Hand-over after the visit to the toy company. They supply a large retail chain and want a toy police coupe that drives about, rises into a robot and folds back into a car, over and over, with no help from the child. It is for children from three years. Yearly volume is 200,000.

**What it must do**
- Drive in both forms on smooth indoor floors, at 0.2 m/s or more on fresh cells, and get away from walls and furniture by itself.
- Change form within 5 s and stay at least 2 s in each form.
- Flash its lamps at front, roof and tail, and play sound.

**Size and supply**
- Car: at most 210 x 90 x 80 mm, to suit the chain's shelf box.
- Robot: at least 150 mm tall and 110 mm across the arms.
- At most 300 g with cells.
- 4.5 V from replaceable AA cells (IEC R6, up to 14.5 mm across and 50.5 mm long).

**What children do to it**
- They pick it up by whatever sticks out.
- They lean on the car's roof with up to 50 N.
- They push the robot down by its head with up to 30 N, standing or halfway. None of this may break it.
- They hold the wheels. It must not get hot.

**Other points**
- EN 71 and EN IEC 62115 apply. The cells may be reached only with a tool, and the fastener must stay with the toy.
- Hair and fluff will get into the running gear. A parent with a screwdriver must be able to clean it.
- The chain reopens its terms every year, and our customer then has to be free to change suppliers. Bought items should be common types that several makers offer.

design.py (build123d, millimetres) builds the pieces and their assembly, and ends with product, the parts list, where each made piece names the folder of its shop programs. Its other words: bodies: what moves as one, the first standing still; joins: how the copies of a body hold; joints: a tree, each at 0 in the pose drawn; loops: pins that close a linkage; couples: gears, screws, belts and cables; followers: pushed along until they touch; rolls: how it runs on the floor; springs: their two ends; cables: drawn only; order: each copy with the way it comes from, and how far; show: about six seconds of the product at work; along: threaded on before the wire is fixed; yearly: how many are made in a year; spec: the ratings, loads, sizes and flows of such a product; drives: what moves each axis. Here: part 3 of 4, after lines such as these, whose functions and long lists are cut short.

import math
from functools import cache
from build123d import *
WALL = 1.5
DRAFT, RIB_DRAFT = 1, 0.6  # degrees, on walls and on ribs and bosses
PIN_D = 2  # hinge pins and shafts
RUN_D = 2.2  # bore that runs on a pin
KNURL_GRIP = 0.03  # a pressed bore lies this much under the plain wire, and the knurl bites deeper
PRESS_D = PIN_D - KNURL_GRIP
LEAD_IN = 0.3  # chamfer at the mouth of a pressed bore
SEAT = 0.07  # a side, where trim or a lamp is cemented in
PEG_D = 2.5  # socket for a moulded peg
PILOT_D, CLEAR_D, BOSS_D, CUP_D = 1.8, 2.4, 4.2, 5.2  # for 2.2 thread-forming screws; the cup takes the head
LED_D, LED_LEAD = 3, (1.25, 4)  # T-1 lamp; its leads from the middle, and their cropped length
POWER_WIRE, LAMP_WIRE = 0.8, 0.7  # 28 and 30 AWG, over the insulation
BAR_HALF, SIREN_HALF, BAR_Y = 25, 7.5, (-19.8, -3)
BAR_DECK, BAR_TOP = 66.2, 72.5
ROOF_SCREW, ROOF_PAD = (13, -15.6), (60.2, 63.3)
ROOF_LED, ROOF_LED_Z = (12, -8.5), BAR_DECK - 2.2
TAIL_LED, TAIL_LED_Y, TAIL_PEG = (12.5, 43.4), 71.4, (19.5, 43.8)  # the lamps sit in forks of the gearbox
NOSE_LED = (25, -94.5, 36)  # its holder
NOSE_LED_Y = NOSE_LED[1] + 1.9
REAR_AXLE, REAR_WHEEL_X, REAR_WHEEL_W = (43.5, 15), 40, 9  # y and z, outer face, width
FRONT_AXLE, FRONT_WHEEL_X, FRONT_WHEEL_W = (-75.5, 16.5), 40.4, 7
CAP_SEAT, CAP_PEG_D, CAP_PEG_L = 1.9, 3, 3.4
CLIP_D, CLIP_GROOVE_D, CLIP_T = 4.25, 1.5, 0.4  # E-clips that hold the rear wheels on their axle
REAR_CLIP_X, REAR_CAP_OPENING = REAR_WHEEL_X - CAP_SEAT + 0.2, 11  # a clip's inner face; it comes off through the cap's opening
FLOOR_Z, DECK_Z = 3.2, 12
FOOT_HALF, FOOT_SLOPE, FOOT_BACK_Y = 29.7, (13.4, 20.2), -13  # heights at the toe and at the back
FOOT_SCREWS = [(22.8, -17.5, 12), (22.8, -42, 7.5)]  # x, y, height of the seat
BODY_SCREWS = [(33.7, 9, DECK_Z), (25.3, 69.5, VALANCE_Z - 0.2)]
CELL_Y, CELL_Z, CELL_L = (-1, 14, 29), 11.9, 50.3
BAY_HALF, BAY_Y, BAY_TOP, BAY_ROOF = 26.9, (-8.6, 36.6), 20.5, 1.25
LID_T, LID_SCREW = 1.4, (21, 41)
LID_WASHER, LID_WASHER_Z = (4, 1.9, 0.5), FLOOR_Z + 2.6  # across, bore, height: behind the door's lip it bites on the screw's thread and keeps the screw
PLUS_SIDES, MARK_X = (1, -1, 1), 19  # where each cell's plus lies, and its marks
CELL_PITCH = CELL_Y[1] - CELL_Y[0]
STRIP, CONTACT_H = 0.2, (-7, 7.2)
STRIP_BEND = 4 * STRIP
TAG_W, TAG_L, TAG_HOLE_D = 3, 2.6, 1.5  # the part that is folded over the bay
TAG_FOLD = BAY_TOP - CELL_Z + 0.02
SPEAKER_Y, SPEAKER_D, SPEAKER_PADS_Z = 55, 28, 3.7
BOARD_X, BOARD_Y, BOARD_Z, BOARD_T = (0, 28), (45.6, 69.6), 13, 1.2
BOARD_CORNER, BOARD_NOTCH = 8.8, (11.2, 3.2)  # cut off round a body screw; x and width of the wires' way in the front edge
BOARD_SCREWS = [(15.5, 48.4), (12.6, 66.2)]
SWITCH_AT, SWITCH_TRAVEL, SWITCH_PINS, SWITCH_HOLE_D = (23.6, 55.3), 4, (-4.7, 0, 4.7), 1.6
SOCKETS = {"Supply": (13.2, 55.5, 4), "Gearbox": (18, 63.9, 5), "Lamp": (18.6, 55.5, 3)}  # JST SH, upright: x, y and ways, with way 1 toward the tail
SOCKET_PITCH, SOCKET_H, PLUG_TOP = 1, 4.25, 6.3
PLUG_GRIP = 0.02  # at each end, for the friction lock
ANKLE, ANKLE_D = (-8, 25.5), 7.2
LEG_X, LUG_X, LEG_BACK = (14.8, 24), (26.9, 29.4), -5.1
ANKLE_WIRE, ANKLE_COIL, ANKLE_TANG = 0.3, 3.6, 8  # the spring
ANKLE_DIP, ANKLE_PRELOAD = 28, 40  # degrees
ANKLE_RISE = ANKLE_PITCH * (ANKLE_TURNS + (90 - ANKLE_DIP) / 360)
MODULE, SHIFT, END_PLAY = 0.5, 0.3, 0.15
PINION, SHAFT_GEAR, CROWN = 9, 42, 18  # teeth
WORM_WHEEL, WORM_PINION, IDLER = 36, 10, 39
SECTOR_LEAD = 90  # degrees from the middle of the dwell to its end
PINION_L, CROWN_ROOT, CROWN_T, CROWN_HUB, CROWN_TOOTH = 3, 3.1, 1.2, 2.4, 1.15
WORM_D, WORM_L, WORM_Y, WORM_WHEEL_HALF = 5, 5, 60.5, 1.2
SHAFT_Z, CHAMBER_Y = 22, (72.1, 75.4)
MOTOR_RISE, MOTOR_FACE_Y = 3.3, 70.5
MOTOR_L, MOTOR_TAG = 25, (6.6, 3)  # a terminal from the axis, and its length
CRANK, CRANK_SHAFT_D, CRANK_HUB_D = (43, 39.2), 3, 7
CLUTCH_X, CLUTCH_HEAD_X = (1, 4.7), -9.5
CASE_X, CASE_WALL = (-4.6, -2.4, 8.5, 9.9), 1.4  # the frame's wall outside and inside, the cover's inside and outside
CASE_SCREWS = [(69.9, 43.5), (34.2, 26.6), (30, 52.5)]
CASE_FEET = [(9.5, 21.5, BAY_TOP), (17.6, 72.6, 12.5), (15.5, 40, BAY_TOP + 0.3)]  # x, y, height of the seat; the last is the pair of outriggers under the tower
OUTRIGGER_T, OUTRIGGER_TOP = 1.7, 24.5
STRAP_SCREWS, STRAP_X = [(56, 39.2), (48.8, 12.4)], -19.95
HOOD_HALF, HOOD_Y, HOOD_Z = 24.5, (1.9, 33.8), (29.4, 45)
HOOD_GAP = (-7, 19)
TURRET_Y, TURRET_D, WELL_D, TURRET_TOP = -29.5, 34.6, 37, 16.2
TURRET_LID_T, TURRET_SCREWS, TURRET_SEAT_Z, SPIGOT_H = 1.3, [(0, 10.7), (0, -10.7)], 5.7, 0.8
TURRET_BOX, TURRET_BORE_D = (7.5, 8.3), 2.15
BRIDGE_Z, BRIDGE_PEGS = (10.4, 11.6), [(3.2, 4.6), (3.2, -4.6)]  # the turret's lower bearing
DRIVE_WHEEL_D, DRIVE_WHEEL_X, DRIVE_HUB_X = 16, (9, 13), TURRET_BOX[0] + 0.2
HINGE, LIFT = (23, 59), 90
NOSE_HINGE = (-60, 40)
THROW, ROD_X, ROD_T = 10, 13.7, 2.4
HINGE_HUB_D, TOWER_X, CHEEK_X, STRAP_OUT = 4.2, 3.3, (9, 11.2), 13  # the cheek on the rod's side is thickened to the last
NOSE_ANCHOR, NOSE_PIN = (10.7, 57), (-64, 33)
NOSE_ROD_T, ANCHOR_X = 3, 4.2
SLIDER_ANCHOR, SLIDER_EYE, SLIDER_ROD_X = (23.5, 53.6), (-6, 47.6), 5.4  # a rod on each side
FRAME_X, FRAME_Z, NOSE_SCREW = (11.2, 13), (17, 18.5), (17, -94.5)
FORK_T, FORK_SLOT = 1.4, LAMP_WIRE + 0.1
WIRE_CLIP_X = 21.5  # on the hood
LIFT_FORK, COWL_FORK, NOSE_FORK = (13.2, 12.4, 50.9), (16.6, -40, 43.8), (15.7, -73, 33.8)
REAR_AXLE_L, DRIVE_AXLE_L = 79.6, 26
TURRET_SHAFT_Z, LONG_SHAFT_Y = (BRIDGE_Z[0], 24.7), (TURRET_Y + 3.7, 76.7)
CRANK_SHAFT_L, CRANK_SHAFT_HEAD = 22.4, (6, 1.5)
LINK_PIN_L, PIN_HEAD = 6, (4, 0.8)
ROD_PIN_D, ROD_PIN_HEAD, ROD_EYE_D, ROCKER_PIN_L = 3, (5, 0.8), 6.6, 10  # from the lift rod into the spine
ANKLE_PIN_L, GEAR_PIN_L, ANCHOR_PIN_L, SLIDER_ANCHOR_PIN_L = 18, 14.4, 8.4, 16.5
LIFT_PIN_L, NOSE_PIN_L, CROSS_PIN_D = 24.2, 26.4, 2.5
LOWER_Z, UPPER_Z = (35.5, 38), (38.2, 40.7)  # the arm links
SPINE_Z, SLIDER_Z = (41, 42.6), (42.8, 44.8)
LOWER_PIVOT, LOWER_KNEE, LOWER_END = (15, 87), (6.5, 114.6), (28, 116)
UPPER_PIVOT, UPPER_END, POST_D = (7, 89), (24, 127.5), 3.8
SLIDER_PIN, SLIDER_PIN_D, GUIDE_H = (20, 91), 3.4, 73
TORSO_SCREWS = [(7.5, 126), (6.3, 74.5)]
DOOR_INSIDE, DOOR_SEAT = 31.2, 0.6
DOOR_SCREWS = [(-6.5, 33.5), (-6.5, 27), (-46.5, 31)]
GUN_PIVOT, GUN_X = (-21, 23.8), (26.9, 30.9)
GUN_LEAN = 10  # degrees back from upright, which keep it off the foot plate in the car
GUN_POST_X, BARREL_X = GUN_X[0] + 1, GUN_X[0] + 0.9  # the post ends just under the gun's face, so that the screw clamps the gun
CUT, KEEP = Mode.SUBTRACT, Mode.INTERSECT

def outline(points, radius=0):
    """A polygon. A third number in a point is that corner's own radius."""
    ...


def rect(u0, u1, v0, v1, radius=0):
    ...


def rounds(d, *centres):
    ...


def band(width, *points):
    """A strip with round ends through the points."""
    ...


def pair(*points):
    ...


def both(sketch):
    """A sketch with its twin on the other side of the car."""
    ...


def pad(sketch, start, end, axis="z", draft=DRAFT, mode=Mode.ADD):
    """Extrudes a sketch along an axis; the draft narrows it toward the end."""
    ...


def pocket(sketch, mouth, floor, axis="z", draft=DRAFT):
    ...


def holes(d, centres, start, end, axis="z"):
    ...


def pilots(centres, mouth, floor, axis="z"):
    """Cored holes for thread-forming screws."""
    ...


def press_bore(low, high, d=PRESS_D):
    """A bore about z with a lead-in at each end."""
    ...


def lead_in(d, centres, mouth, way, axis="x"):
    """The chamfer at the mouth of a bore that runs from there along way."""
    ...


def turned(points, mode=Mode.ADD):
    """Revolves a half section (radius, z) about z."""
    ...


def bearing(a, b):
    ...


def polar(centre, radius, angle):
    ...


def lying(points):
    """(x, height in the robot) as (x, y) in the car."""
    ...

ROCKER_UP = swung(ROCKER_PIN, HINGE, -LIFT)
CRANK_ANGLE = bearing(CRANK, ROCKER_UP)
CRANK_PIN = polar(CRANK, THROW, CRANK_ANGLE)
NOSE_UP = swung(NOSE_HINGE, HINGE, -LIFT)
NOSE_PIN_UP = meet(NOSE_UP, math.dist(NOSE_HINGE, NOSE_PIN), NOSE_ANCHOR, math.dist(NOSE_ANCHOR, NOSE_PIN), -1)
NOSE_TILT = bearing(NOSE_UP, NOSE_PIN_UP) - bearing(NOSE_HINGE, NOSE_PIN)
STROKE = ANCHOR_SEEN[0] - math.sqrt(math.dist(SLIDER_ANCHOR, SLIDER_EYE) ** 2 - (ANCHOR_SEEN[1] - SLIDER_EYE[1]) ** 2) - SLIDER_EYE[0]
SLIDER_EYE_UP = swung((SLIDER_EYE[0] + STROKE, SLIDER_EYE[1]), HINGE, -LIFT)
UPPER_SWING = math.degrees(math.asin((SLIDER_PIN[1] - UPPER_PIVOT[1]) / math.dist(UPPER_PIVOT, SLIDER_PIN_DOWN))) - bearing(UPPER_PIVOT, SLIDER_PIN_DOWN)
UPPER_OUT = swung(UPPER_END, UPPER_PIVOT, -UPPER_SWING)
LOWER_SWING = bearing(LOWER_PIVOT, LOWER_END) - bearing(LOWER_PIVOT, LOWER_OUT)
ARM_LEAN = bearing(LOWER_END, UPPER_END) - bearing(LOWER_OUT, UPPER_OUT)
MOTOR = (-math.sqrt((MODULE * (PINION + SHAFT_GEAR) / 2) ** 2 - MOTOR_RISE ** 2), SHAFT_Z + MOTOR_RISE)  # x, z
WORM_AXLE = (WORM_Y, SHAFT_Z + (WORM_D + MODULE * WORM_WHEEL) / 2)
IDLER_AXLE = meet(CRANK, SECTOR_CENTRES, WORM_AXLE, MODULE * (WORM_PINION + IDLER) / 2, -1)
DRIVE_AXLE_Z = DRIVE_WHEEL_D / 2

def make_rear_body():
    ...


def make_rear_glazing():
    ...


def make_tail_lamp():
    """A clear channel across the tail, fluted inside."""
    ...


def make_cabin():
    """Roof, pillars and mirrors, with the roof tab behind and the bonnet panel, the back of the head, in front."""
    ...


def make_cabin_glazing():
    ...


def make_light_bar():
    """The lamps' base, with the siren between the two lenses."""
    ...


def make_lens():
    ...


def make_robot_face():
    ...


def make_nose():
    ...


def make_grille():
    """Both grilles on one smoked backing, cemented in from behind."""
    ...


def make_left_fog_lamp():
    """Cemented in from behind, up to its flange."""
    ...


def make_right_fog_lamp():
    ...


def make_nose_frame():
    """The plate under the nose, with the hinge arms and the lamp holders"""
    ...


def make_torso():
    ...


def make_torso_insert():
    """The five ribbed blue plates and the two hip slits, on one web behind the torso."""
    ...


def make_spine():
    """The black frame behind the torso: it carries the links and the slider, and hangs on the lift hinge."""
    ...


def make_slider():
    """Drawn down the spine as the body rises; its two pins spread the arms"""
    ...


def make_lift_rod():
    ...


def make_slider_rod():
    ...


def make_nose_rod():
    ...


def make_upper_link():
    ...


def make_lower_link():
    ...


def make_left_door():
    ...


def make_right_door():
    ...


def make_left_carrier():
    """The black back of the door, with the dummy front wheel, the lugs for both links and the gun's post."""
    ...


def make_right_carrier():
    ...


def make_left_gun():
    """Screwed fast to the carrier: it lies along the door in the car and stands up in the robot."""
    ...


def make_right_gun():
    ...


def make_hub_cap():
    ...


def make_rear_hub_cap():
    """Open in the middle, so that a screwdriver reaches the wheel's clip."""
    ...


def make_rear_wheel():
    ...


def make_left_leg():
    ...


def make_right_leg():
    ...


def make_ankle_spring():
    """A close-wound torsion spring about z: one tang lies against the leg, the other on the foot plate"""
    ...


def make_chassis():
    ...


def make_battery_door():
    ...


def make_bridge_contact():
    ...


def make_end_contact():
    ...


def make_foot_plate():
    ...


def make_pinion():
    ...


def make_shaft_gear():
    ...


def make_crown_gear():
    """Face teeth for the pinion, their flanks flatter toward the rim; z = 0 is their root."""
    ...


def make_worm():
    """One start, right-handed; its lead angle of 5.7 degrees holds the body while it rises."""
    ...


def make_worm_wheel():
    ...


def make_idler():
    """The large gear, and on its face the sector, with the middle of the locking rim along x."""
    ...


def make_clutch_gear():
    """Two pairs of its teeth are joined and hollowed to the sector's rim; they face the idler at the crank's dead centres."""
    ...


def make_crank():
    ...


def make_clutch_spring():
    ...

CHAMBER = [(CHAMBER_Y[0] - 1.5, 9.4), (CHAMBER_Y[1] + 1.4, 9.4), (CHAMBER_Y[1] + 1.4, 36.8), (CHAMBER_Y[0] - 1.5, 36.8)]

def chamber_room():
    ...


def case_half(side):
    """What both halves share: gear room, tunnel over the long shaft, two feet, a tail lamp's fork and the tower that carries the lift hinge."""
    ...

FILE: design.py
def make_gearbox_cover():
    """The half on the crank's side."""
    x, y, z = CASE_FEET[1]
    with BuildPart() as half:
        add(case_half(1))
        pad(outline(CHAMBER), 0, 12.7, "x")
        taper = (x - BOSS_D / 2) * math.tan(math.radians(RIB_DRAFT))
        pad(rect(y - 2.8, y + 2.9, z - taper, z + WALL + taper), 0, x + 3, "x", RIB_DRAFT)
        pocket(chamber_room(), 0, 11.3, "x")
        pocket(band(CLEAR_D, (x, y), (x + 5, y)), z + 3, z - 1, draft=0)
        holes(CRANK_HUB_D + 0.2, [CRANK], 0, CASE_X[3], "x")
        holes(CLEAR_D, CASE_SCREWS, 0, TOWER_X, "x")
        holes(PRESS_D, [WORM_AXLE, IDLER_AXLE], 0, CASE_X[3], "x")
        lead_in(PRESS_D, [WORM_AXLE, IDLER_AXLE], CASE_X[2], 1)
        holes(PIN_D + 0.05, [SLIDER_ANCHOR], 0, CASE_X[3], "x")
        holes(RUN_D, [(0, SHAFT_Z)], 37, 80, "y")
    return half.part


def make_gearbox_frame():
    """The half that cradles the motor, of the 130 size, on its outside."""
    motor_x, motor_z = MOTOR
    wall, back = CASE_X[0], MOTOR_FACE_Y - MOTOR_L
    with BuildPart() as half:
        add(case_half(-1))
        pad(outline(CHAMBER), 0, -16, "x")
        pad(rect(46, CHAMBER_Y[0] - 0.1, motor_z - 11.7, motor_z + 11.7), CASE_X[1], STRAP_X, "x", RIB_DRAFT)
        pad(rect(back - 1.6, 47, motor_z - 5, motor_z + 5), CASE_X[0] + 0.5, STRAP_X, "x", RIB_DRAFT)
        for y, z in STRAP_SCREWS:
            pad(band(BOSS_D + 0.5, (y, z), (y, z + math.copysign(3, motor_z - z))), CASE_X[1], STRAP_X, "x", RIB_DRAFT)
        pocket(rect(back - 0.2, MOTOR_FACE_Y + 0.2, motor_z - 10.25, motor_z + 10.25), STRAP_X, wall - 0.1, "x", RIB_DRAFT)
        pocket(rounds(6.3, MOTOR) + outline([(motor_x, motor_z - 3.15), (motor_x, motor_z + 3.15), (-25, motor_z + 3.4), (-25, motor_z - 3.4)]), back - 2, CHAMBER_Y[1] + 2, "y", 0)
        pocket(chamber_room(), 0, -16, "x", RIB_DRAFT)
        pad(rounds(9.4, CRANK), wall, CLUTCH_HEAD_X - 2.9, "x")
        pocket(rounds(CRANK_SHAFT_HEAD[0] + 0.65, CRANK), 0, CLUTCH_HEAD_X - 1.6, "x")
        pocket(rect(WORM_Y - WORM_L / 2 - 0.6, WORM_Y + WORM_L / 2 + 0.6, SHAFT_Z - 3, SHAFT_Z + 3), 0, -3.8, "x", 0)
        y, z = CASE_SCREWS[0]
        pad(rounds(BOSS_D + 0.2, *CASE_SCREWS) + rect(y, TAIL_LED_Y + 1.5, z - 1.9, z + 1.9), 0, -6.5, "x")
        pilots(CASE_SCREWS, 0, -6.5, "x")
        pilots(STRAP_SCREWS, STRAP_X, STRAP_X + 8, "x")
        holes(PRESS_D, [SLIDER_ANCHOR, WORM_AXLE, IDLER_AXLE], 0, -SLIDER_ROD_X, "x")
        lead_in(PRESS_D, [NOSE_ANCHOR], -ANCHOR_X, 1)
        lead_in(PRESS_D, [SLIDER_ANCHOR], 0.1 - SLIDER_ROD_X, 1)
        holes(RUN_D, [(0, SHAFT_Z)], 37, 80, "y")
    return half.part


def make_hood():
    """The black housing behind the legs, over the gearbox's front."""
    (front, back), (deck, top), wall = HOOD_Y, HOOD_Z, 1.3
    x, y, z = CASE_FEET[0]
    with BuildPart() as hood:
        pad(rect(-HOOD_HALF, HOOD_HALF, front, back), BAY_TOP + 0.1, deck)
        pocket(rect(-HOOD_HALF + wall, HOOD_HALF - wall, front + wall, back + 1), BAY_TOP, deck - wall)
        pad(rect(-HOOD_HALF + 0.2, HOOD_HALF - 0.2, back - 1.8, back - 0.2), deck, top, draft=RIB_DRAFT)
        pad(both(rect(6.7, 7.9, front + 0.3, 14)) + rect(-HOOD_HALF + 1, HOOD_HALF - 1, 14, 15.4), deck, deck + 0.4, draft=0)
        pocket(rect(*HOOD_GAP, back - 3.6, back + 1), top, deck - 2, draft=RIB_DRAFT)
        pocket(rect(WIRE_CLIP_X - FORK_SLOT / 2, WIRE_CLIP_X + FORK_SLOT / 2, back - 3, back + 1), top, top - 3.3, draft=RIB_DRAFT)  # fork for the lamp wires
        pocket(rect(-3.3, 3.3, front - 1, front + 2), BAY_TOP, 25.3)
        pad(rounds(BOSS_D + 0.2, *pair((x, y))), deck - wall, z + WALL - 0.08)
        pilots(pair((x, y)), z + WALL - 0.08, deck - wall)
    return hood.part


def make_motor_strap():
    with BuildPart() as strap:
        pad(band(5.6, *STRAP_SCREWS) + rounds(13, (54, MOTOR[1])), STRAP_X, STRAP_X - WALL, "x", 0)
        holes(CLEAR_D, STRAP_SCREWS, STRAP_X, STRAP_X - WALL, "x")
    return strap.part


# ---------------------------------------------------------------- bump-and-go turret, about its own axis
def wheel_slots():
    return both(rect(TURRET_BOX[0], DRIVE_WHEEL_X[1] + 0.5, -DRIVE_WHEEL_D / 2 - 0.5, DRIVE_WHEEL_D / 2 + 0.5, 1))


def make_turret_cup():
    """Its screws go in from below, so that it comes off for cleaning."""
    x, crown_back = TURRET_BOX[0], -CROWN_ROOT - CROWN_T
    with BuildPart() as cup:
        turned([(0, 1.2), (TURRET_D / 2 - 0.15, 1.2, 1.5), (TURRET_D / 2, DRIVE_AXLE_Z), (TURRET_D / 2 - 1.3, DRIVE_AXLE_Z), (TURRET_D / 2 - 1.45, 2.35, 0.4), (0, 2.35)])
        pad(both(rect(x - 1.6, x, -3, 3)), 2.3, DRIVE_AXLE_Z)
        pad(rect(1 - x, crown_back - 0.05, -2.2, 2.2), 2.3, DRIVE_AXLE_Z, draft=RIB_DRAFT)  # takes the crown gear's thrust
        pad(rounds(CUP_D + 2.4, *TURRET_SCREWS), 2.3, DRIVE_AXLE_Z)
        pocket(wheel_slots(), 0, 3, draft=0)
        pocket(rounds(CUP_D, *TURRET_SCREWS), 1.2, TURRET_SEAT_Z)
        holes(BOSS_D + 0.1, TURRET_SCREWS, DRIVE_AXLE_Z, DRIVE_AXLE_Z - SPIGOT_H)
        holes(CLEAR_D, TURRET_SCREWS, TURRET_SEAT_Z, DRIVE_AXLE_Z)
        holes(RUN_D, [(0, DRIVE_AXLE_Z)], -8, 8, "x")
    return cup.part


def make_turret_cover():
    """With the bridge it makes a cage round the pinion that runs on the shaft above and below it."""
    (x, y), deck, top = TURRET_BOX, DRIVE_AXLE_Z + TURRET_LID_T, TURRET_TOP - 0.6
    with BuildPart() as cover:
        pad(rounds(TURRET_D, (0, 0)), DRIVE_AXLE_Z, deck, draft=0)
        pad(rect(-x, x, -y, y, 2), deck, top)
        pad(rounds(BOSS_D + 0.1, *TURRET_SCREWS) + rect(-0.7, 0.7, TURRET_SCREWS[1][1], TURRET_SCREWS[0][1]), deck, TURRET_SEAT_Z + 7.2)
        pad(rounds(BOSS_D, *TURRET_SCREWS), DRIVE_AXLE_Z, DRIVE_AXLE_Z - SPIGOT_H, draft=0)
        pad(rounds(8.4, (0, 0)), top, TURRET_TOP - 0.25, draft=0)
        pad(rounds(4.4, (0, 0)), top, TURRET_TOP, draft=0)  # a small thrust face, for an easy swivel
        pocket(rect(1.5 - x, x - 1.5, 1.4 - y, y - 1.4, 1), DRIVE_AXLE_Z, top - 1.2)
        holes(6.6, [(0, 0)], DRIVE_AXLE_Z, BRIDGE_Z[1] + PINION_L + 0.2)
        for u, v in BRIDGE_PEGS:
            way = math.copysign(1, v)
            pad(rounds(4.4, (u, v)) + rect(u, x - 1, v - way * 2.2, way * (y - 1)) + rect(u - 2.2, u, v, way * (y - 1)), top - 1, BRIDGE_Z[1], draft=0)
        holes(PEG_D, BRIDGE_PEGS, BRIDGE_Z[1], top - 1.2)
        pocket(wheel_slots(), DRIVE_AXLE_Z, deck, draft=0)
        holes(TURRET_BORE_D, [(0, 0)], 10, TURRET_TOP)
        pilots(TURRET_SCREWS, DRIVE_AXLE_Z - SPIGOT_H, TURRET_SEAT_Z + 7.2)
        holes(RUN_D, [(0, DRIVE_AXLE_Z)], -8, 8, "x")
    return cover.part


def make_turret_bridge():
    low, high = BRIDGE_Z
    with BuildPart() as bridge:
        plan = band(4, BRIDGE_PEGS[0], (0, 0), BRIDGE_PEGS[1]) + rounds(5, (0, 0))
        pad(plan & rect(CROWN_TOOTH - CROWN_ROOT + 0.1, 9, -9, 9), low, high, draft=0)  # flat where the crown gear's teeth pass
        pad(rounds(PEG_D - 2 * SEAT, *BRIDGE_PEGS), high, high + 2.4, draft=0)
        chamfer(bridge.faces().group_by(Axis.Z)[-1].edges(), LEAD_IN)
        holes(TURRET_BORE_D, [(0, 0)], low, high)
    return bridge.part


def make_drive_wheel():
    inner, outer = DRIVE_WHEEL_X
    with BuildPart() as wheel:
        turned([(0, DRIVE_HUB_X), (2.3, DRIVE_HUB_X), (2.3, inner - 0.9), (6.9, inner - 0.9), (6.9, inner), (6.25, inner),
                (6.2, outer), (5, outer), (4.9, inner + 0.6), (2.4, inner + 0.6), (2.3, outer), (0, outer)])
        press_bore(DRIVE_HUB_X, outer)
    return wheel.part


def make_tyre():
    inner, outer = DRIVE_WHEEL_X
    with BuildPart() as tyre:
        turned([(6, inner), (DRIVE_WHEEL_D / 2, inner, 0.6), (DRIVE_WHEEL_D / 2, outer, 0.6), (6, outer)])  # stretched 4% on its rim
    return tyre.part


# ---------------------------------------------------------------- steel shafts and pins, from z = 0 upward
def pin_section(length, d=PIN_D, head=None):
    """A head, (across, high), lies under z = 0."""
    under = [(0, -head[1]), (head[0] / 2 - 0.2, -head[1]), (head[0] / 2, 0.2 - head[1]), (head[0] / 2, 0), (d / 2, 0)] if head else [(0, 0), (d / 2 - 0.2, 0), (d / 2, 0.3)]
    return [*under, (d / 2, length - 0.3), (d / 2 - 0.2, length), (0, length)]


def wire_pin(*sizes, **head):
    with BuildPart() as pin:
        turned(pin_section(*sizes, **head))
    return pin.part


def make_rear_axle():
    """Pressed into the chassis, with a groove at each end for its wheel's clip."""
    seat = REAR_AXLE_L / 2 - REAR_CLIP_X
    with BuildPart() as axle:
        add(wire_pin(REAR_AXLE_L))
        for low in (seat - CLIP_T - 0.02, REAR_AXLE_L - seat - 0.02):
            pad(rounds(PIN_D + 1, (0, 0)) - rounds(CLIP_GROOVE_D, (0, 0)), low, low + CLIP_T + 0.04, draft=0, mode=CUT)
    return axle.part


def make_drive_axle():
    return wire_pin(DRIVE_AXLE_L)


def make_turret_shaft():
    return wire_pin(TURRET_SHAFT_Z[1] - TURRET_SHAFT_Z[0])


def make_long_shaft():
    return wire_pin(LONG_SHAFT_Y[1] - LONG_SHAFT_Y[0])


def make_crank_shaft():
    return wire_pin(CRANK_SHAFT_L, CRANK_SHAFT_D, CRANK_SHAFT_HEAD)


def make_link_pin():
    return wire_pin(LINK_PIN_L, head=PIN_HEAD)


def make_rocker_pin():
    return wire_pin(ROCKER_PIN_L, ROD_PIN_D, ROD_PIN_HEAD)


def make_ankle_pin():
    return wire_pin(ANKLE_PIN_L)


def make_gear_pin():
    return wire_pin(GEAR_PIN_L)


def make_lift_pin():
    return wire_pin(LIFT_PIN_L, head=PIN_HEAD)


def make_nose_pin():
    return wire_pin(NOSE_PIN_L, head=PIN_HEAD)


def make_cross_pin():
    return wire_pin(NOSE_PIN_L, CROSS_PIN_D, PIN_HEAD)


def make_anchor_pin():
    return wire_pin(ANCHOR_PIN_L, head=PIN_HEAD)


def make_slider_anchor_pin():
    return wire_pin(SLIDER_ANCHOR_PIN_L, head=PIN_HEAD)


def make_board():
    """The bare sound and lamp board, from its front corner on the car's middle."""
    width, length = BOARD_X[1] - BOARD_X[0], BOARD_Y[1] - BOARD_Y[0]
    with BuildPart() as board:
        pad(outline([(0, 0), (width, 0), (width, length - BOARD_CORNER), (width - BOARD_CORNER, length), (0, length)]), 0, BOARD_T, draft=0)
        holes(BOARD_NOTCH[1], [(BOARD_NOTCH[0] - BOARD_X[0], 0)], 0, BOARD_T)
        holes(CLEAR_D, [(x - BOARD_X[0], y - BOARD_Y[0]) for x, y in BOARD_SCREWS], 0, BOARD_T)
        holes(SWITCH_HOLE_D, [(SWITCH_AT[0] - BOARD_X[0], SWITCH_AT[1] - BOARD_Y[0] + y) for y in SWITCH_PINS], 0, BOARD_T)
    return board.part


# ---------------------------------------------------------------- bought parts
def make_screw(length, washer=False):
    """A 2.2 pan-head screw for plastics; the face that bears is z = 0."""
    head = [(3, 0), (3, 0.5), (2.1, 0.5)] if washer else [(2.1, 0)]
    with BuildPart() as screw:
        turned([(0, -length), (0.2, -length), (1.1, 1.76 - length), (1.1, 0), *head, (2.1, 1.06), (1.4, 1.8), (0, 1.8)])
        pocket(rect(-1.1, 1.1, -0.25, 0.25) + rect(-0.25, 0.25, -1.1, 1.1), 1.8, 0.8, draft=0)
    return screw.part


def motor_section(d):
    return rounds(d, (0, 0)) & rect(-7.55 + (20.1 - d) / 2, 7.55 - (20.1 - d) / 2, -11, 11)


def make_motor():
    """A 130 can with its shaft along +z from the front face."""
    with BuildPart() as motor:
        pad(motor_section(20.1), 0, -20, draft=0)
        fillet(motor.faces().sort_by(Axis.Z)[-1].edges(), 0.9)
        pad(motor_section(19.1), -20, -MOTOR_L, draft=0)
        pad(rounds(6.1, (0, 0)), -MOTOR_L - 1.5, 1.6, draft=0)
        for y in (MOTOR_TAG[0], -MOTOR_TAG[0]):
            pad(rect(-1, 1, y - 0.2, y + 0.2), -MOTOR_L, -MOTOR_L - MOTOR_TAG[1], draft=0)
        holes(PIN_D + 0.04, [(0, 0)], -2.6, 2)
    return motor.part


def make_motor_shaft():
    with BuildPart() as shaft:
        pad(rounds(PIN_D, (0, 0)), -2.5, 6.5, draft=0)
    return shaft.part


def make_door_washer():
    across, bore, height = LID_WASHER
    with BuildPart() as washer:
        pad(rounds(across, (0, 0)) - rounds(bore, (0, 0)), 0, height, draft=0)
    return washer.part


def make_rear_clip():
    """An E-clip, drawn plainly; it opens toward -x."""
    with BuildPart() as clip:
        pad(rounds(CLIP_D, (0, 0)), 0, CLIP_T, draft=0)
        pocket(band(CLIP_GROOVE_D - KNURL_GRIP, (0, 0), (-CLIP_D, 0)), 0, CLIP_T, draft=0)
    return clip.part


def make_cell():
    with BuildPart() as cell:
        turned([(0, 0), (6.75, 0), (7.15, 0.5), (7.15, CELL_L - 1.7), (6.75, CELL_L - 1.2), (2.55, CELL_L - 1.2), (2.55, CELL_L), (0, CELL_L)])
    return cell.part


def make_led():
    with BuildPart() as led:
        turned([(0, 0), (1.9, 0), (1.9, 1), (LED_D / 2, 1), (LED_D / 2, 5.16, 1.45), (0, 5.16)])
        pad(both(rect(LED_LEAD[0] - 0.25, LED_LEAD[0] + 0.25, -0.25, 0.25)), 0, -LED_LEAD[1], draft=0)
    return led.part


def make_speaker():
    """Its rim lies on z = 0 and the magnet points up."""
    r = SPEAKER_D / 2
    with BuildPart() as speaker:
        turned([(0, 0.8), (4.9, 1.7), (r - 2.8, 0.4), (r - 2, 0.4), (r - 2, 0), (r, 0), (r, 1.1), (r - 2.3, 1.1), (r - 2.8, 3.1), (6.75, 3.1), (6.75, 5, 0.5), (0, 5)])
        pad(rect(7.2, 10.6, -2.6, 2.6), 3.1, SPEAKER_PADS_Z, draft=0)  # solder pads
    return speaker.part


def make_switch():
    """It hangs under z = 0 and slides along y."""
    with BuildPart() as switch:
        pad(rect(-3.45, 3.45, -6.35, 6.35), 0, -8, draft=0)
        pocket(rect(-1.6, 1.6, -2.05 - SWITCH_TRAVEL / 2, 2.05 + SWITCH_TRAVEL / 2), -8, -7, draft=0)
        for y in SWITCH_PINS:
            pad(rect(-0.6, 0.6, y - 0.2, y + 0.2), 0, 2.4, draft=0)
    return switch.part


def make_switch_lever():
    with BuildPart() as lever:
        pad(rect(-1.5, 1.5, -2, 2), -7.05, -11, draft=0)
    return lever.part


def plug_nose(ways, grip=0):
    """Off centre and cut at two corners, so that it goes in one way only."""
    half = ways * SOCKET_PITCH / 2 + 0.3 + grip
    return outline([(-0.8, -half), (0.6, -half), (1.1, 0.5 - half), (1.1, half - 0.5), (0.6, half), (-0.8, half)])


def make_socket(ways):
    with BuildPart() as socket:
        pad(rect(-1.45, 1.45, -ways * SOCKET_PITCH / 2 - 1, ways * SOCKET_PITCH / 2 + 1), 0, SOCKET_H, draft=0)
        pocket(plug_nose(ways), SOCKET_H, PLUG_TOP - 5, draft=0)
    return socket.part


def make_plug(ways):
    with BuildPart() as plug:
        pad(rect(-1.4, 1.4, -ways * SOCKET_PITCH / 2 - 1, ways * SOCKET_PITCH / 2 + 1), SOCKET_H, PLUG_TOP, draft=0)
        pad(plug_nose(ways, PLUG_GRIP), SOCKET_H, PLUG_TOP - 5, draft=0)
    return plug.part


# ---------------------------------------------------------------- placing
X, Y, Z = (1, 0, 0), (0, 1, 0), (0, 0, 1)
WAYS = {"+x": (X, Y), "-x": ((-1, 0, 0), Y), "+y": (Y, X), "-y": ((0, -1, 0), X), "+z": (Z, X), "-z": ((0, 0, -1), X)}
SIDES = (1, -1)  # the robot's left, +x, then its right


def facing(way, x, y, z, spin=0):
    """Stands a piece that is built along z at a point."""
    return Plane((x, y, z), x_dir=WAYS[way][1], z_dir=WAYS[way][0]).location * Rot(0, 0, spin)


def outward(side, x, at):
    return facing("+x" if side > 0 else "-x", side * x, *at)


def carried(start, end, angle):
    """Takes the point start (y, z) to end, and turns about x."""
    return Pos(0, *end) * Rot(angle, 0, 0) * Pos(0, -start[0], -start[1])


def spread(side, start, end, angle):
    """Takes a point of an arm from where it lies in the car to where it stands in the robot."""
    (x0, y0), (x1, y1) = lying([start, end])
    return RAISED * Pos(side * x1, y1) * Rot(0, 0, side * angle) * Pos(-side * x0, -y0)


def turned_over(side, layer):
    return Location() if side > 0 else Pos(0, 0, sum(layer)) * Rot(0, 180, 0)


def meshed(angle, count, mate, line):
    """The angle of a gear with mate teeth that meshes with one at this angle; line is the bearing from that one to it."""
    return line + 180 - 180 / mate + (line - angle) * count / mate


def spot(place, x, y, z):
    return [round(v, 3) for v in (place * Pos(x, y, z)).position]


def standing(x, at, z):
    """A point of the torso, from (x, height) and its layer."""
    return [x * at[0], z + HINGE[0] - HINGE[1], at[1]]


RAISED = carried(HINGE, HINGE, -LIFT)
CHEST = carried(NOSE_HINGE, NOSE_UP, NOSE_TILT)
SLIDER_ROD_UP = carried(SLIDER_ANCHOR, SLIDER_ANCHOR, bearing(SLIDER_ANCHOR, SLIDER_EYE_UP) - bearing(SLIDER_ANCHOR, SLIDER_EYE))
ARM = {side: spread(side, UPPER_END, UPPER_OUT, ARM_LEAN) for side in SIDES}
TURRET = Pos(0, TURRET_Y, 0) * Rot(0, 0, 180)  # turned so that the car drives forward
ON_BOARD = {name: Pos(x, y, BOARD_Z + BOARD_T) for name, (x, y, _) in SOCKETS.items()}

IDLER_ANGLE = bearing(IDLER_AXLE, CRANK) - SECTOR_LEAD  # at the end of the robot's dwell
WORM_WHEEL_ANGLE = meshed(IDLER_ANGLE, IDLER, WORM_PINION, bearing(IDLER_AXLE, WORM_AXLE))
WORM_ANGLE = -90 - WORM_WHEEL * (WORM_WHEEL_ANGLE - 270)
MOTOR_ANGLE = meshed(0, SHAFT_GEAR, PINION, bearing((0, 0), (MOTOR[0], -MOTOR_RISE)))
GEAR_Y = CHAMBER_Y[0] + 0.15
CONTACT_X = BAY_HALF - (CELL_Z - FLOOR_Z) * math.tan(math.radians(RIB_DRAFT))
BAY_END = {side: Pos(side * CONTACT_X, CELL_Y[1], CELL_Z) * Rot(0, -side * RIB_DRAFT, 0) * Plane(origin=(0, 0, 0), x_dir=(0, -side, 0), z_dir=(-side, 0, 0)).location for side in SIDES}
SPRING_AT = {side: Plane((x, *ANKLE), x_dir=Y, z_dir=(-1, 0, 0)).location for side, x in ((1, LUG_X[0] - 0.5), (-1, -LEG_X[1] - 0.45))}
ANKLE_TIPS = [(ANKLE_COIL / 2, -ANKLE_TANG, 0), (*polar(polar((0, 0), ANKLE_COIL / 2, 90 - ANKLE_DIP), ANKLE_TANG, 180 - ANKLE_DIP), ANKLE_RISE)]

if __name__ == "__main__":
    screw = {length: make_screw(length) for length in (6, 6.5, 8, 13)}
    washer_screw, link_pin, pinion, crown_gear, led, cell = make_screw(4.5, washer=True), make_link_pin(), make_pinion(), make_crown_gear(), make_led(), make_cell()
    hub_cap, rear_wheel, drive_wheel, tyre, lens, bridge = make_hub_cap(), make_rear_wheel(), make_drive_wheel(), make_tyre(), make_lens(), make_bridge_contact()
    upper_link, lower_link, ankle_spring, end_contact = make_upper_link(), make_lower_link(), make_ankle_spring(), make_end_contact()
    ankle_pin, gear_pin, slider_rod = make_ankle_pin(), make_gear_pin(), make_slider_rod()
    rear_hub_cap, rear_clip = make_rear_hub_cap(), make_rear_clip()
    assembly = Compound(children=[
        Location() * make_chassis(),  # Chassis
        Location() * make_battery_door(),  # Battery door
        facing("-z", *LID_SCREW, FLOOR_Z + 1.9) * screw[8],  # Battery door screw
        Pos(*LID_SCREW, LID_WASHER_Z) * make_door_washer(),  # Door washer
        *[BAY_END[side] * Pos(CELL_PITCH / 2, 0, 0) * bridge for side in SIDES],  # Bridge contact
        *[BAY_END[side] * Pos(-CELL_PITCH, 0, 0) * end_contact for side in SIDES],  # End contact
        *[outward(side, -CELL_L / 2, (y, CELL_Z)) * cell for side, y in zip(PLUS_SIDES, CELL_Y)],  # Cell
        Pos(0, SPEAKER_Y, FLOOR_Z + WALL) * Rot(0, 0, -90) * make_speaker(),  # Speaker
        Pos(BOARD_X[0], BOARD_Y[0], BOARD_Z) * make_board(),  # Board
        Pos(*SWITCH_AT, BOARD_Z) * make_switch(),  # Switch
        Pos(SWITCH_AT[0], SWITCH_AT[1] + SWITCH_TRAVEL / 2, BOARD_Z) * make_switch_lever(),  # Switch lever
        ON_BOARD["Supply"] * make_socket(SOCKETS["Supply"][2]),  # Supply socket
        ON_BOARD["Supply"] * make_plug(SOCKETS["Supply"][2]),  # Supply plug
        ON_BOARD["Gearbox"] * make_socket(SOCKETS["Gearbox"][2]),  # Gearbox socket
        ON_BOARD["Gearbox"] * make_plug(SOCKETS["Gearbox"][2]),  # Gearbox plug
        ON_BOARD["Lamp"] * make_socket(SOCKETS["Lamp"][2]),  # Lamp socket
        ON_BOARD["Lamp"] * make_plug(SOCKETS["Lamp"][2]),  # Lamp plug
        *[Pos(*at, BOARD_Z + BOARD_T) * screw[6.5] for at in BOARD_SCREWS],  # Board screw
        Location() * make_foot_plate(),  # Foot plate
        *[facing("-z", x, y, z - WALL) * screw[6.5] for x, y, z in pair(*FOOT_SCREWS)],  # Foot screw
        Location() * make_left_leg(),  # Left leg
        Location() * make_right_leg(),  # Right leg
        *[SPRING_AT[side] * ankle_spring for side in SIDES],  # Ankle spring
        *[outward(side, FOOT_HALF - 0.2 - ANKLE_PIN_L, ANKLE) * ankle_pin for side in SIDES],  # Ankle pin
        Location() * make_rear_body(),  # Rear body
        Location() * make_rear_glazing(),  # Rear glazing
        Location() * make_tail_lamp(),  # Tail lamp
        *[facing("+y", x, TAIL_LED_Y, z) * led for x, z in pair(TAIL_LED)],  # Tail LED
        *[facing("-z", x, y, z - WALL) * screw[6.5] for x, y, z in pair(*BODY_SCREWS)],  # Body screw
        facing("+x", -REAR_AXLE_L / 2, *REAR_AXLE) * make_rear_axle(),  # Rear axle
        *[outward(side, REAR_WHEEL_X, REAR_AXLE) * rear_wheel for side in SIDES],  # Rear wheel
        *[outward(side, REAR_CLIP_X, REAR_AXLE) * rear_clip for side in SIDES],  # Rear clip
        *[outward(side, REAR_WHEEL_X - CAP_SEAT, REAR_AXLE) * rear_hub_cap for side in SIDES],  # Rear hub cap

        Location() * make_gearbox_frame(),  # Gearbox frame
        Location() * make_gearbox_cover(),  # Gearbox cover
        *[facing("+x", TOWER_X, *at) * screw[8] for at in CASE_SCREWS],  # Gearbox screw
        *[Pos(x, y, z + t) * screw[6.5] for (x, y, z), t in zip([CASE_FEET[1], *pair(CASE_FEET[2])], (WALL, OUTRIGGER_T, OUTRIGGER_T))],  # Gearbox foot screw
        Location() * make_hood(),  # Hood
        *[facing("-z", x, y, BAY_TOP - BAY_ROOF) * screw[8] for x, y, _ in pair(CASE_FEET[0])],  # Hood screw
        facing("+y", MOTOR[0], MOTOR_FACE_Y, MOTOR[1]) * make_motor(),  # Motor
        facing("+y", MOTOR[0], MOTOR_FACE_Y, MOTOR[1]) * make_motor_shaft(),  # Motor shaft
        Location() * make_motor_strap(),  # Motor strap
        *[facing("-x", STRAP_X - WALL, *at) * screw[6.5] for at in STRAP_SCREWS],  # Strap screw
        facing("+y", MOTOR[0], GEAR_Y, MOTOR[1], MOTOR_ANGLE) * pinion,  # Pinion-1
        facing("+y", 0, LONG_SHAFT_Y[0], SHAFT_Z) * make_long_shaft(),  # Long shaft
        facing("+y", 0, GEAR_Y, SHAFT_Z) * make_shaft_gear(),  # Shaft gear
        facing("+y", 0, WORM_Y, SHAFT_Z, WORM_ANGLE) * make_worm(),  # Worm
        facing("+y", 0, LONG_SHAFT_Y[0], SHAFT_Z, 90) * pinion,  # Pinion-2
        facing("+x", 0, *WORM_AXLE, WORM_WHEEL_ANGLE) * make_worm_wheel(),  # Worm wheel
        facing("+x", 0, *IDLER_AXLE, IDLER_ANGLE) * make_idler(),  # Idler
        *[facing("+x", CASE_X[0], *at) * gear_pin for at in (WORM_AXLE, IDLER_AXLE)],  # Gear pin
        facing("+x", 0, *CRANK, CRANK_ANGLE) * make_clutch_gear(),  # Clutch gear
        facing("+x", 0, *CRANK, CRANK_ANGLE) * make_crank(),  # Crank
        facing("+x", CLUTCH_HEAD_X, *CRANK) * make_crank_shaft(),  # Crank shaft
        facing("+x", CLUTCH_HEAD_X, *CRANK) * make_clutch_spring(),  # Clutch spring
        Pos(ROD_X, *CRANK_PIN) * Rot(bearing(CRANK_PIN, ROCKER_UP), 0, 0) * make_lift_rod(),  # Lift rod
        facing("+x", ROD_X + ROD_T + END_PLAY, *CRANK_PIN) * washer_screw,  # Crank screw
        facing("-x", ROD_X + ROD_T + 0.1, *ROCKER_UP) * make_rocker_pin(),  # Rocker pin

        TURRET * Pos(0, 0, TURRET_SHAFT_Z[0]) * make_turret_shaft(),  # Turret shaft
        TURRET * Pos(0, 0, SHAFT_Z - CROWN_ROOT) * crown_gear,  # Crown gear-1
        TURRET * facing("+z", 0, 0, BRIDGE_Z[1] + 0.1, 180) * pinion,  # Pinion-3
        TURRET * make_turret_cup(),  # Turret cup
        TURRET * make_turret_cover(),  # Turret cover
        TURRET * make_turret_bridge(),  # Turret bridge
        *[TURRET * facing("-z", *at, TURRET_SEAT_Z) * screw[6.5] for at in TURRET_SCREWS],  # Turret screw
        TURRET * facing("+x", -DRIVE_AXLE_L / 2, 0, DRIVE_AXLE_Z) * make_drive_axle(),  # Drive axle
        TURRET * facing("+x", -CROWN_ROOT, 0, DRIVE_AXLE_Z) * crown_gear,  # Crown gear-2
        *[TURRET * outward(side, 0, (0, DRIVE_AXLE_Z)) * drive_wheel for side in SIDES],  # Drive wheel
        *[TURRET * outward(side, 0, (0, DRIVE_AXLE_Z)) * tyre for side in SIDES],  # Tyre

        RAISED * make_spine(),  # Spine
        facing("+x", STRAP_OUT - LIFT_PIN_L, *HINGE) * make_lift_pin(),  # Lift hinge pin
        RAISED * make_torso(),  # Torso
        RAISED * make_torso_insert(),  # Torso insert
        *[RAISED * Pos(*at, SPINE_Z[1]) * screw[6.5] for at in lying(pair(*TORSO_SCREWS))],  # Torso screw
        RAISED * make_cabin(),  # Cabin
        RAISED * make_cabin_glazing(),  # Cabin glazing
        RAISED * make_robot_face(),  # Face
        RAISED * make_light_bar(),  # Light bar
        RAISED * lens,  # Blue lens
        RAISED * Pos(0, sum(BAR_Y), 0) * Rot(0, 0, 180) * lens,  # Red lens
        *[RAISED * Pos(*at, ROOF_LED_Z) * Rot(0, 0, 90) * led for at in pair(ROOF_LED)],  # Roof LED
        *[RAISED * Pos(*at, BAR_DECK + 1) * screw[13] for at in pair(ROOF_SCREW)],  # Roof screw
        RAISED * Pos(0, STROKE, 0) * make_slider(),  # Slider
        RAISED * Pos(*lying([(0, GUIDE_H)])[0], SLIDER_Z[1] + 0.15) * washer_screw,  # Slider screw
        *[Pos(side * (SLIDER_ROD_X + ROD_T / 2) - ROD_T / 2, 0, 0) * SLIDER_ROD_UP * slider_rod for side in SIDES],  # Slider rod
        *[outward(-side, -SLIDER_ROD_X - ROD_T - 0.1, SLIDER_EYE_UP) * link_pin for side in SIDES],  # Slider rod pin
        facing("+x", -SLIDER_ROD_X - ROD_T - 0.1, *SLIDER_ANCHOR) * make_slider_anchor_pin(),  # Slider anchor pin

        CHEST * make_nose(),  # Nose
        CHEST * make_grille(),  # Grille
        CHEST * make_left_fog_lamp(),  # Left fog lamp
        CHEST * make_right_fog_lamp(),  # Right fog lamp
        CHEST * make_nose_frame(),  # Nose frame
        *[CHEST * facing("-y", x, NOSE_LED_Y, z) * led for x, _, z in pair(NOSE_LED)],  # Nose LED
        *[CHEST * facing("-z", *at, FRAME_Z[0]) * screw[6.5] for at in pair(NOSE_SCREW)],  # Nose screw
        facing("-x", NOSE_PIN_L / 2, *NOSE_UP) * make_nose_pin(),  # Nose hinge pin
        facing("-x", FRAME_X[1] + 0.05, *NOSE_PIN_UP) * make_cross_pin(),  # Nose cross pin
        Pos(-NOSE_ROD_T / 2, 0, 0) * carried(NOSE_ANCHOR, NOSE_ANCHOR, bearing(NOSE_ANCHOR, NOSE_PIN_UP) - bearing(NOSE_ANCHOR, NOSE_PIN)) * make_nose_rod(),  # Nose rod
        facing("+x", -ANCHOR_X, *NOSE_ANCHOR) * make_anchor_pin(),  # Nose anchor pin

        *[spread(side, UPPER_PIVOT, UPPER_PIVOT, UPPER_SWING) * turned_over(side, UPPER_Z) * upper_link for side in SIDES],  # Upper link
        *[spread(side, LOWER_PIVOT, LOWER_PIVOT, LOWER_SWING) * turned_over(side, LOWER_Z) * lower_link for side in SIDES],  # Lower link
        *[ARM[side] * facing("-z", *lying([(side * UPPER_END[0], UPPER_END[1])])[0], UPPER_Z[1] + 0.1) * link_pin for side in SIDES],  # Upper link pin
        *[ARM[side] * facing("+z", *lying([(side * LOWER_END[0], LOWER_END[1])])[0], LOWER_Z[0] - 0.1) * link_pin for side in SIDES],  # Lower link pin
        ARM[1] * make_left_carrier(),  # Left carrier
        ARM[-1] * make_right_carrier(),  # Right carrier
        ARM[1] * make_left_door(),  # Left door
        ARM[-1] * make_right_door(),  # Right door
        *[ARM[side] * outward(-side, -DOOR_INSIDE - DOOR_SEAT, at) * screw[6] for side in SIDES for at in DOOR_SCREWS],  # Door screw
        *[ARM[side] * outward(side, FRONT_WHEEL_X - CAP_SEAT, FRONT_AXLE) * hub_cap for side in SIDES],  # Front hub cap
        ARM[1] * carried(GUN_PIVOT, GUN_PIVOT, -GUN_LEAN) * make_left_gun(),  # Left gun
        ARM[-1] * carried(GUN_PIVOT, GUN_PIVOT, -GUN_LEAN) * make_right_gun(),  # Right gun
        *[ARM[side] * outward(-side, 0.1 - GUN_POST_X, GUN_PIVOT) * washer_screw for side in SIDES],  # Gun screw
    ])


# ---------------------------------------------------------------- product
def made(folder, finish="white plastic", material="ABS", **more):
    return {"folder": folder, "material": material, "finish": finish, **more}


def copies(name, count=2):
    return [f"{name}-{k + 1}" for k in range(count)]


def put(names, way=None, travel=30, **more):
    step = {"put": [n if n[0] == "@" or n[-1].isdigit() else n + "-1" for n in ([names] if isinstance(names, str) else names)], **more}
    return {**step, "from": [round(v, 4) for v in way], "travel": travel} if way else step


def hinge(name, on, at, axis=X, moves=None, **more):
    return {"name": name, "type": "hinge", "on": on, "moves": moves or name, "at": list(at), "axis": list(axis), **more}


def turned_by(place, way):
    return [b - a for a, b in zip(spot(place, 0, 0, 0), spot(place, *way))]


def wire(colour, d=LAMP_WIRE, **runs):
    """A wire through points on the base, the cabin and the nose, each as it lies in the car. The second and the last but one only aim its ends."""
    stops = [(body, Vector(spot({"base": Location(), "cabin": RAISED, "nose": CHEST}[body], *p))) for body, points in runs.items() for p in points]
    first, last = stops[1][1] - stops[0][1], stops[-1][1] - stops[-2][1]
    stops = [stops[0], *stops[2:-2], stops[-1]]
    steps = [b[1] - a[1] for a, b in zip(stops, stops[1:])]
    ways = [first, *[a / a.length ** 2 + b / b.length ** 2 for a, b in zip(steps, steps[1:])], last]
    return {"d": d, "finish": f"{colour} plastic", "through": [[body, [round(v, 2) for v in at], [round(v, 3) for v in way.normalized()]] for (body, at), way in zip(stops, ways)]}


def from_plug(name, way):
    """The start of a wire, straight up from its plug."""
    x, y, ways = SOCKETS[name]
    return [(x, y + SOCKET_PITCH * ((ways + 1) / 2 - way), BOARD_Z + BOARD_T + PLUG_TOP + rise) for rise in (0, 0.6)]


def beside(points, dx=0, dy=0, dz=0):
    return [(x + dx, y + dy, z + dz) for x, y, z in points]


def roof_lead(side, pole):
    return [(side * ROOF_LED[0], ROOF_LED[1] + pole * LED_LEAD[0], ROOF_LED_Z - LED_LEAD[1] - back) for back in (0.6, 0)]


def nose_lead(side, pole):
    return [(side * (NOSE_LED[0] + pole * LED_LEAD[0]), NOSE_LED_Y + LED_LEAD[1] + back, NOSE_LED[2]) for back in (0.6, 0)]


def tail_lead(side, pole):
    return [(side * (TAIL_LED[0] - pole * LED_LEAD[0]), TAIL_LED_Y - LED_LEAD[1] - back, TAIL_LED[1]) for back in (0.6, 0)]


def motor_terminal(pole):
    return [(MOTOR[0] - 1 - back, MOTOR_FACE_Y - MOTOR_L - MOTOR_TAG[1] + 1, MOTOR[1] + pole * MOTOR_TAG[0]) for back in (0.6, 0)]


def speaker_pad(pole):
    return [(pole * 1.6 + back, SPEAKER_Y - 8.6 + pole * 0.6, FLOOR_Z + WALL + SPEAKER_PADS_Z + back) for back in (0.6, 0)]


def tag(side, y):
    return [(side * (CONTACT_X + STRIP_BEND + TAG_L / 2), y + back, CELL_Z + TAG_FOLD + STRIP_BEND + STRIP + back) for back in (0.6, 0)]


def down_notch(way):
    """One of three wires side by side, from the supply plug over the board's front edge."""
    x = BOARD_NOTCH[0] + 0.8 * (3 - way)
    return [*from_plug("Supply", way), (x + 1.2, 53.6 - way, 25.8 - 0.6 * way), (x + 0.2, 46.2, 19), (x, BOARD_Y[0] - 0.1, BOARD_Z + 0.6)]


def over_gearbox(k):
    """One of three wires side by side, from the gearbox plug to the motor's side."""
    return beside([(16.6, 64.2, 30), (13.6, 65.2, 41.4), (8.2, 65.2, 45.1), (-4, 65.2, 45)], dy=0.85 * k)


def riser(k):
    """One of three wires side by side: up outside the crank, through the hood's clip and to the lift hinge."""
    clip = [(WIRE_CLIP_X, HOOD_Y[1] - y, HOOD_Z[1] - 1.7) for y in (-1.5, 2.8)]
    return [*from_plug("Lamp", 2 + k), (20.6 + 0.8 * k, 52.5, 29.5), *beside([(WIRE_CLIP_X, 42, 41.4), *clip], dz=0.8 * k), *beside([(20.4, 27.6, 48.6), (17, 23.2, 53.8)], 0.8 * k)]


def through(fork, ahead=1.6, behind=1.6):
    return [(fork[0], fork[1] + behind, fork[2]), (fork[0], fork[1] - ahead, fork[2])]


def under_roof(k):
    return [*beside(through(LIFT_FORK, behind=5), dz=0.8 * k), (13 + 0.8 * k, -1, 55)]


# Wire runs
TO_NOSE = [(16, -11.5, 54.5), (18.2, -22, 49.5), *through(COWL_FORK, behind=3), (15.6, -56.5, 42)]
IN_NOSE = [(15.8, -63.5, 41.8), *through(NOSE_FORK), (21, -80.5, 35)]

BLACK, GREY, GEAR, STEEL = "black plastic", "#5c626b plastic", ("#f1efe6 plastic", "acetal (POM)"), ("zinc steel", "cold-heading steel C10C")
SMOKED = ("#1d1a28 plastic", "PS")  # glazing, grille and lenses are tinted and let the lamps shine through
PLATED = ("nickel", "spring steel")
WASHER_SCREW = {"bought": "washer-head screw for plastics 2.2 x 4.5", "material": "steel", "finish": "zinc steel", "grams": 0.35,
                "threads": [{"male": True, "d": 2.2, "pitch": -0.99, "from": [0, 0, 0], "to": [0, 0, -4.5]}]}
MOTOR_NAME, SWITCH_NAME = "DC motor 130, 6 V 1 W, 11500 rpm, plain 2 mm shaft", "slide switch SPDT 12.7 x 6.9, 3 A"
BACK_X, BACK_Y, BACK_Z = (-1, 0, 0), (0, -1, 0), (0, 0, -1)
HANDS = [(1, "Left", "left", 1), (-1, "Right", "right", 2)]  # side, names, number of the copy

product = {
    "name": "Self-transforming police coupe",
    "yearly": 200000,
    "pieces": {
        "Chassis": made("chassis", BLACK), "Battery door": made("battery_door", BLACK), "Foot plate": made("foot_plate"),
        "Rear body": made("rear_body"), "Rear glazing": made("rear_glazing", *SMOKED), "Tail lamp": made("tail_lamp", "clear", "PS"),
        "Rear wheel": made("rear_wheel", BLACK), "Rear hub cap": made("rear_hub_cap", "#b9bcc2 plastic"), "Front hub cap": made("hub_cap", "#b9bcc2 plastic"),
        "Left leg": made("left_leg"), "Right leg": made("right_leg"), "Ankle spring": made("ankle_spring", "steel", "spring steel"),
        "Bridge contact": made("bridge_contact", *PLATED, flexible=True, set=True), "End contact": made("end_contact", *PLATED, flexible=True, set=True),
        "Board": made("board", "green", "FR4"),
        "Gearbox frame": made("gearbox_frame", BLACK), "Gearbox cover": made("gearbox_cover", BLACK), "Motor strap": made("motor_strap", BLACK), "Hood": made("hood", BLACK),
        "Pinion": made("pinion", *GEAR), "Shaft gear": made("shaft_gear", *GEAR), "Worm": made("worm", *GEAR), "Worm wheel": made("worm_wheel", *GEAR),
        "Idler": made("idler", *GEAR), "Clutch gear": made("clutch_gear", *GEAR), "Crank": made("crank", BLACK, GEAR[1]), "Crown gear": made("crown_gear", *GEAR),
        "Clutch spring": made("clutch_spring", "steel", "spring steel"), "Lift rod": made("lift_rod", BLACK, GEAR[1]),
        "Long shaft": made("long_shaft", *STEEL), "Crank shaft": made("crank_shaft", *STEEL), "Turret shaft": made("turret_shaft", *STEEL),
        "Drive axle": made("drive_axle", *STEEL), "Rear axle": made("rear_axle", *STEEL),
        **{name: made("link_pin", "blackened steel", STEEL[1]) for name in ("Slider rod pin", "Upper link pin", "Lower link pin")},
        "Slider anchor pin": made("slider_anchor_pin", *STEEL), "Rocker pin": made("rocker_pin", "blackened steel", STEEL[1]),
        "Ankle pin": made("ankle_pin", *STEEL), "Gear pin": made("gear_pin", *STEEL), "Lift hinge pin": made("lift_pin", *STEEL),
        "Nose hinge pin": made("nose_pin", *STEEL), "Nose cross pin": made("cross_pin", *STEEL), "Nose anchor pin": made("anchor_pin", *STEEL),
        "Turret cup": made("turret_cup", BLACK), "Turret cover": made("turret_cover", BLACK), "Turret bridge": made("turret_bridge", BLACK),
        "Drive wheel": made("drive_wheel", BLACK), "Tyre": made("tyre", "black rubber", "TPE"),
        "Spine": made("spine", BLACK), "Torso": made("torso"), "Torso insert": made("torso_insert", "#0a3fd0 plastic"),
        "Cabin": made("cabin"), "Cabin glazing": made("cabin_glazing", *SMOKED), "Face": made("robot_face", GREY),
        "Light bar": made("light_bar"), "Blue lens": made("lens", "#1e46e0 plastic", "PS"), "Red lens": made("lens", "#d8202a plastic", "PS"),
        "Slider": made("slider", BLACK, GEAR[1]), "Slider rod": made("slider_rod", BLACK, GEAR[1]), "Nose rod": made("nose_rod", BLACK, GEAR[1]),
        "Nose": made("nose"), "Grille": made("grille", "#35304a plastic", "PS"), "Nose frame": made("nose_frame", BLACK),
        "Left fog lamp": made("left_fog_lamp", "#d9c91e plastic"), "Right fog lamp": made("right_fog_lamp", "#d9c91e plastic"),
        "Upper link": made("upper_link", BLACK, GEAR[1]), "Lower link": made("lower_link", BLACK, GEAR[1]),
        **{f"{Hand} {name}": made(f"{hand}_{name}", finish) for _, Hand, hand, _ in HANDS for name, finish in (("carrier", BLACK), ("door", "white plastic"), ("gun", GREY))},
        "Motor": {"bought": MOTOR_NAME, "material": "steel", "finish": "zinc steel", "grams": 16.6},
        "Motor shaft": {"bought": MOTOR_NAME, "material": "steel", "finish": "steel", "grams": 0.3},
        "Switch": {"bought": SWITCH_NAME, "material": "steel", "finish": "zinc steel", "grams": 1.4},
        "Switch lever": {"bought": SWITCH_NAME, "material": "PA6", "finish": "orange plastic", "grams": 0.1},
        "Speaker": {"bought": "speaker 28 x 5, 8 ohm 0.5 W", "material": "steel", "finish": BLACK, "grams": 5.5},
        **{f"{name} socket": {"bought": f"socket JST SH {ways}-pin upright BM0{ways}B-SRSS-TB, 1 A", "material": "PA6", "finish": "#efe9d8 plastic", "grams": 0.1} for name, (_, _, ways) in SOCKETS.items()},
        **{f"{name} plug": {"bought": f"plug JST SH {ways}-pin SHR-0{ways}V-S-B, 1 A", "material": "PA6", "finish": "white plastic", "grams": 0.06} for name, (_, _, ways) in SOCKETS.items()},
        "Cell": {"bought": "CELL AA"},
        "Rear clip": {"bought": "E-clip for 2 mm shafts, groove 1.5", "material": "spring steel", "finish": "steel", "grams": 0.03},
        "Door washer": {"bought": "retaining washer for 2.2 screws, 4 x 0.5", "material": "PA6", "finish": "white plastic", "grams": 0.01},
        **{f"{name} LED": {"bought": "LED 3"} for name in ("Tail", "Roof", "Nose")},
        **{f"{name} screw": {"bought": "TAPPING 2.2x6.5"} for name in ("Board", "Foot", "Body", "Gearbox foot", "Strap", "Torso", "Nose", "Turret")},
        "Battery door screw": {"bought": "TAPPING 2.2x8"},
        "Door screw": {"bought": "TAPPING 2.2x6"},
        "Gearbox screw": {"bought": "TAPPING 2.2x8"}, "Hood screw": {"bought": "TAPPING 2.2x8"}, "Roof screw": {"bought": "TAPPING 2.2x13"},
        "Slider screw": WASHER_SCREW, "Gun screw": WASHER_SCREW, "Crank screw": WASHER_SCREW,
    },
    "bodies": {
        "base": ["Chassis-1"],
        "switch": ["Switch lever-1"],
        "rotor": ["Motor shaft-1", "Pinion-1"],
        "long shaft": ["Long shaft-1", "Shaft gear-1", "Worm-1", "Pinion-2"],
        "worm wheel": ["Worm wheel-1"],
        "idler": ["Idler-1"],
        "crank": ["Crank-1", "Crank shaft-1", "Clutch gear-1", "Clutch spring-1", "Crank screw-1"],  # when forced, the gear backs off its dogs and slips on the shaft
        "lift rod": ["Lift rod-1"],
        "turret shaft": ["Turret shaft-1", "Crown gear-1", "Pinion-3"],
        "turret": ["Turret cup-1", "Turret cover-1", "Turret bridge-1", *copies("Turret screw")],
        "drive axle": ["Drive axle-1", "Crown gear-2", *copies("Drive wheel"), *copies("Tyre")],
        "cabin": ["Spine-1", "Lift hinge pin-1", "Rocker pin-1", "Torso-1", "Torso insert-1", *copies("Torso screw", 4), "Cabin-1", "Cabin glazing-1", "Face-1", "Light bar-1",
                  "Blue lens-1", "Red lens-1", *copies("Roof LED"), *copies("Roof screw"), "Slider screw-1", "Nose hinge pin-1"],
        "slider": ["Slider-1", *copies("Slider rod pin")],
        "nose": ["Nose-1", "Grille-1", "Left fog lamp-1", "Right fog lamp-1", "Nose frame-1", *copies("Nose LED"), *copies("Nose screw"), "Nose cross pin-1"],
        "nose rod": ["Nose rod-1"],
        **{name: members for _, Hand, hand, k in HANDS for name, members in (
            (f"{hand} slider rod", [f"Slider rod-{k}"]),
            (f"{hand} upper link", [f"Upper link-{k}"]),
            (f"{hand} lower link", [f"Lower link-{k}"]),
            (f"{hand} arm", [f"{Hand} carrier-1", f"{Hand} door-1", *copies("Door screw", 3 * k)[-3:], f"Front hub cap-{k}", f"{Hand} gun-1", f"Gun screw-{k}", f"Upper link pin-{k}", f"Lower link pin-{k}"]),
            (f"{hand} rear wheel", [f"Rear wheel-{k}", f"Rear hub cap-{k}"]),
            (f"{hand} leg", [f"{Hand} leg-1"]))},
    },
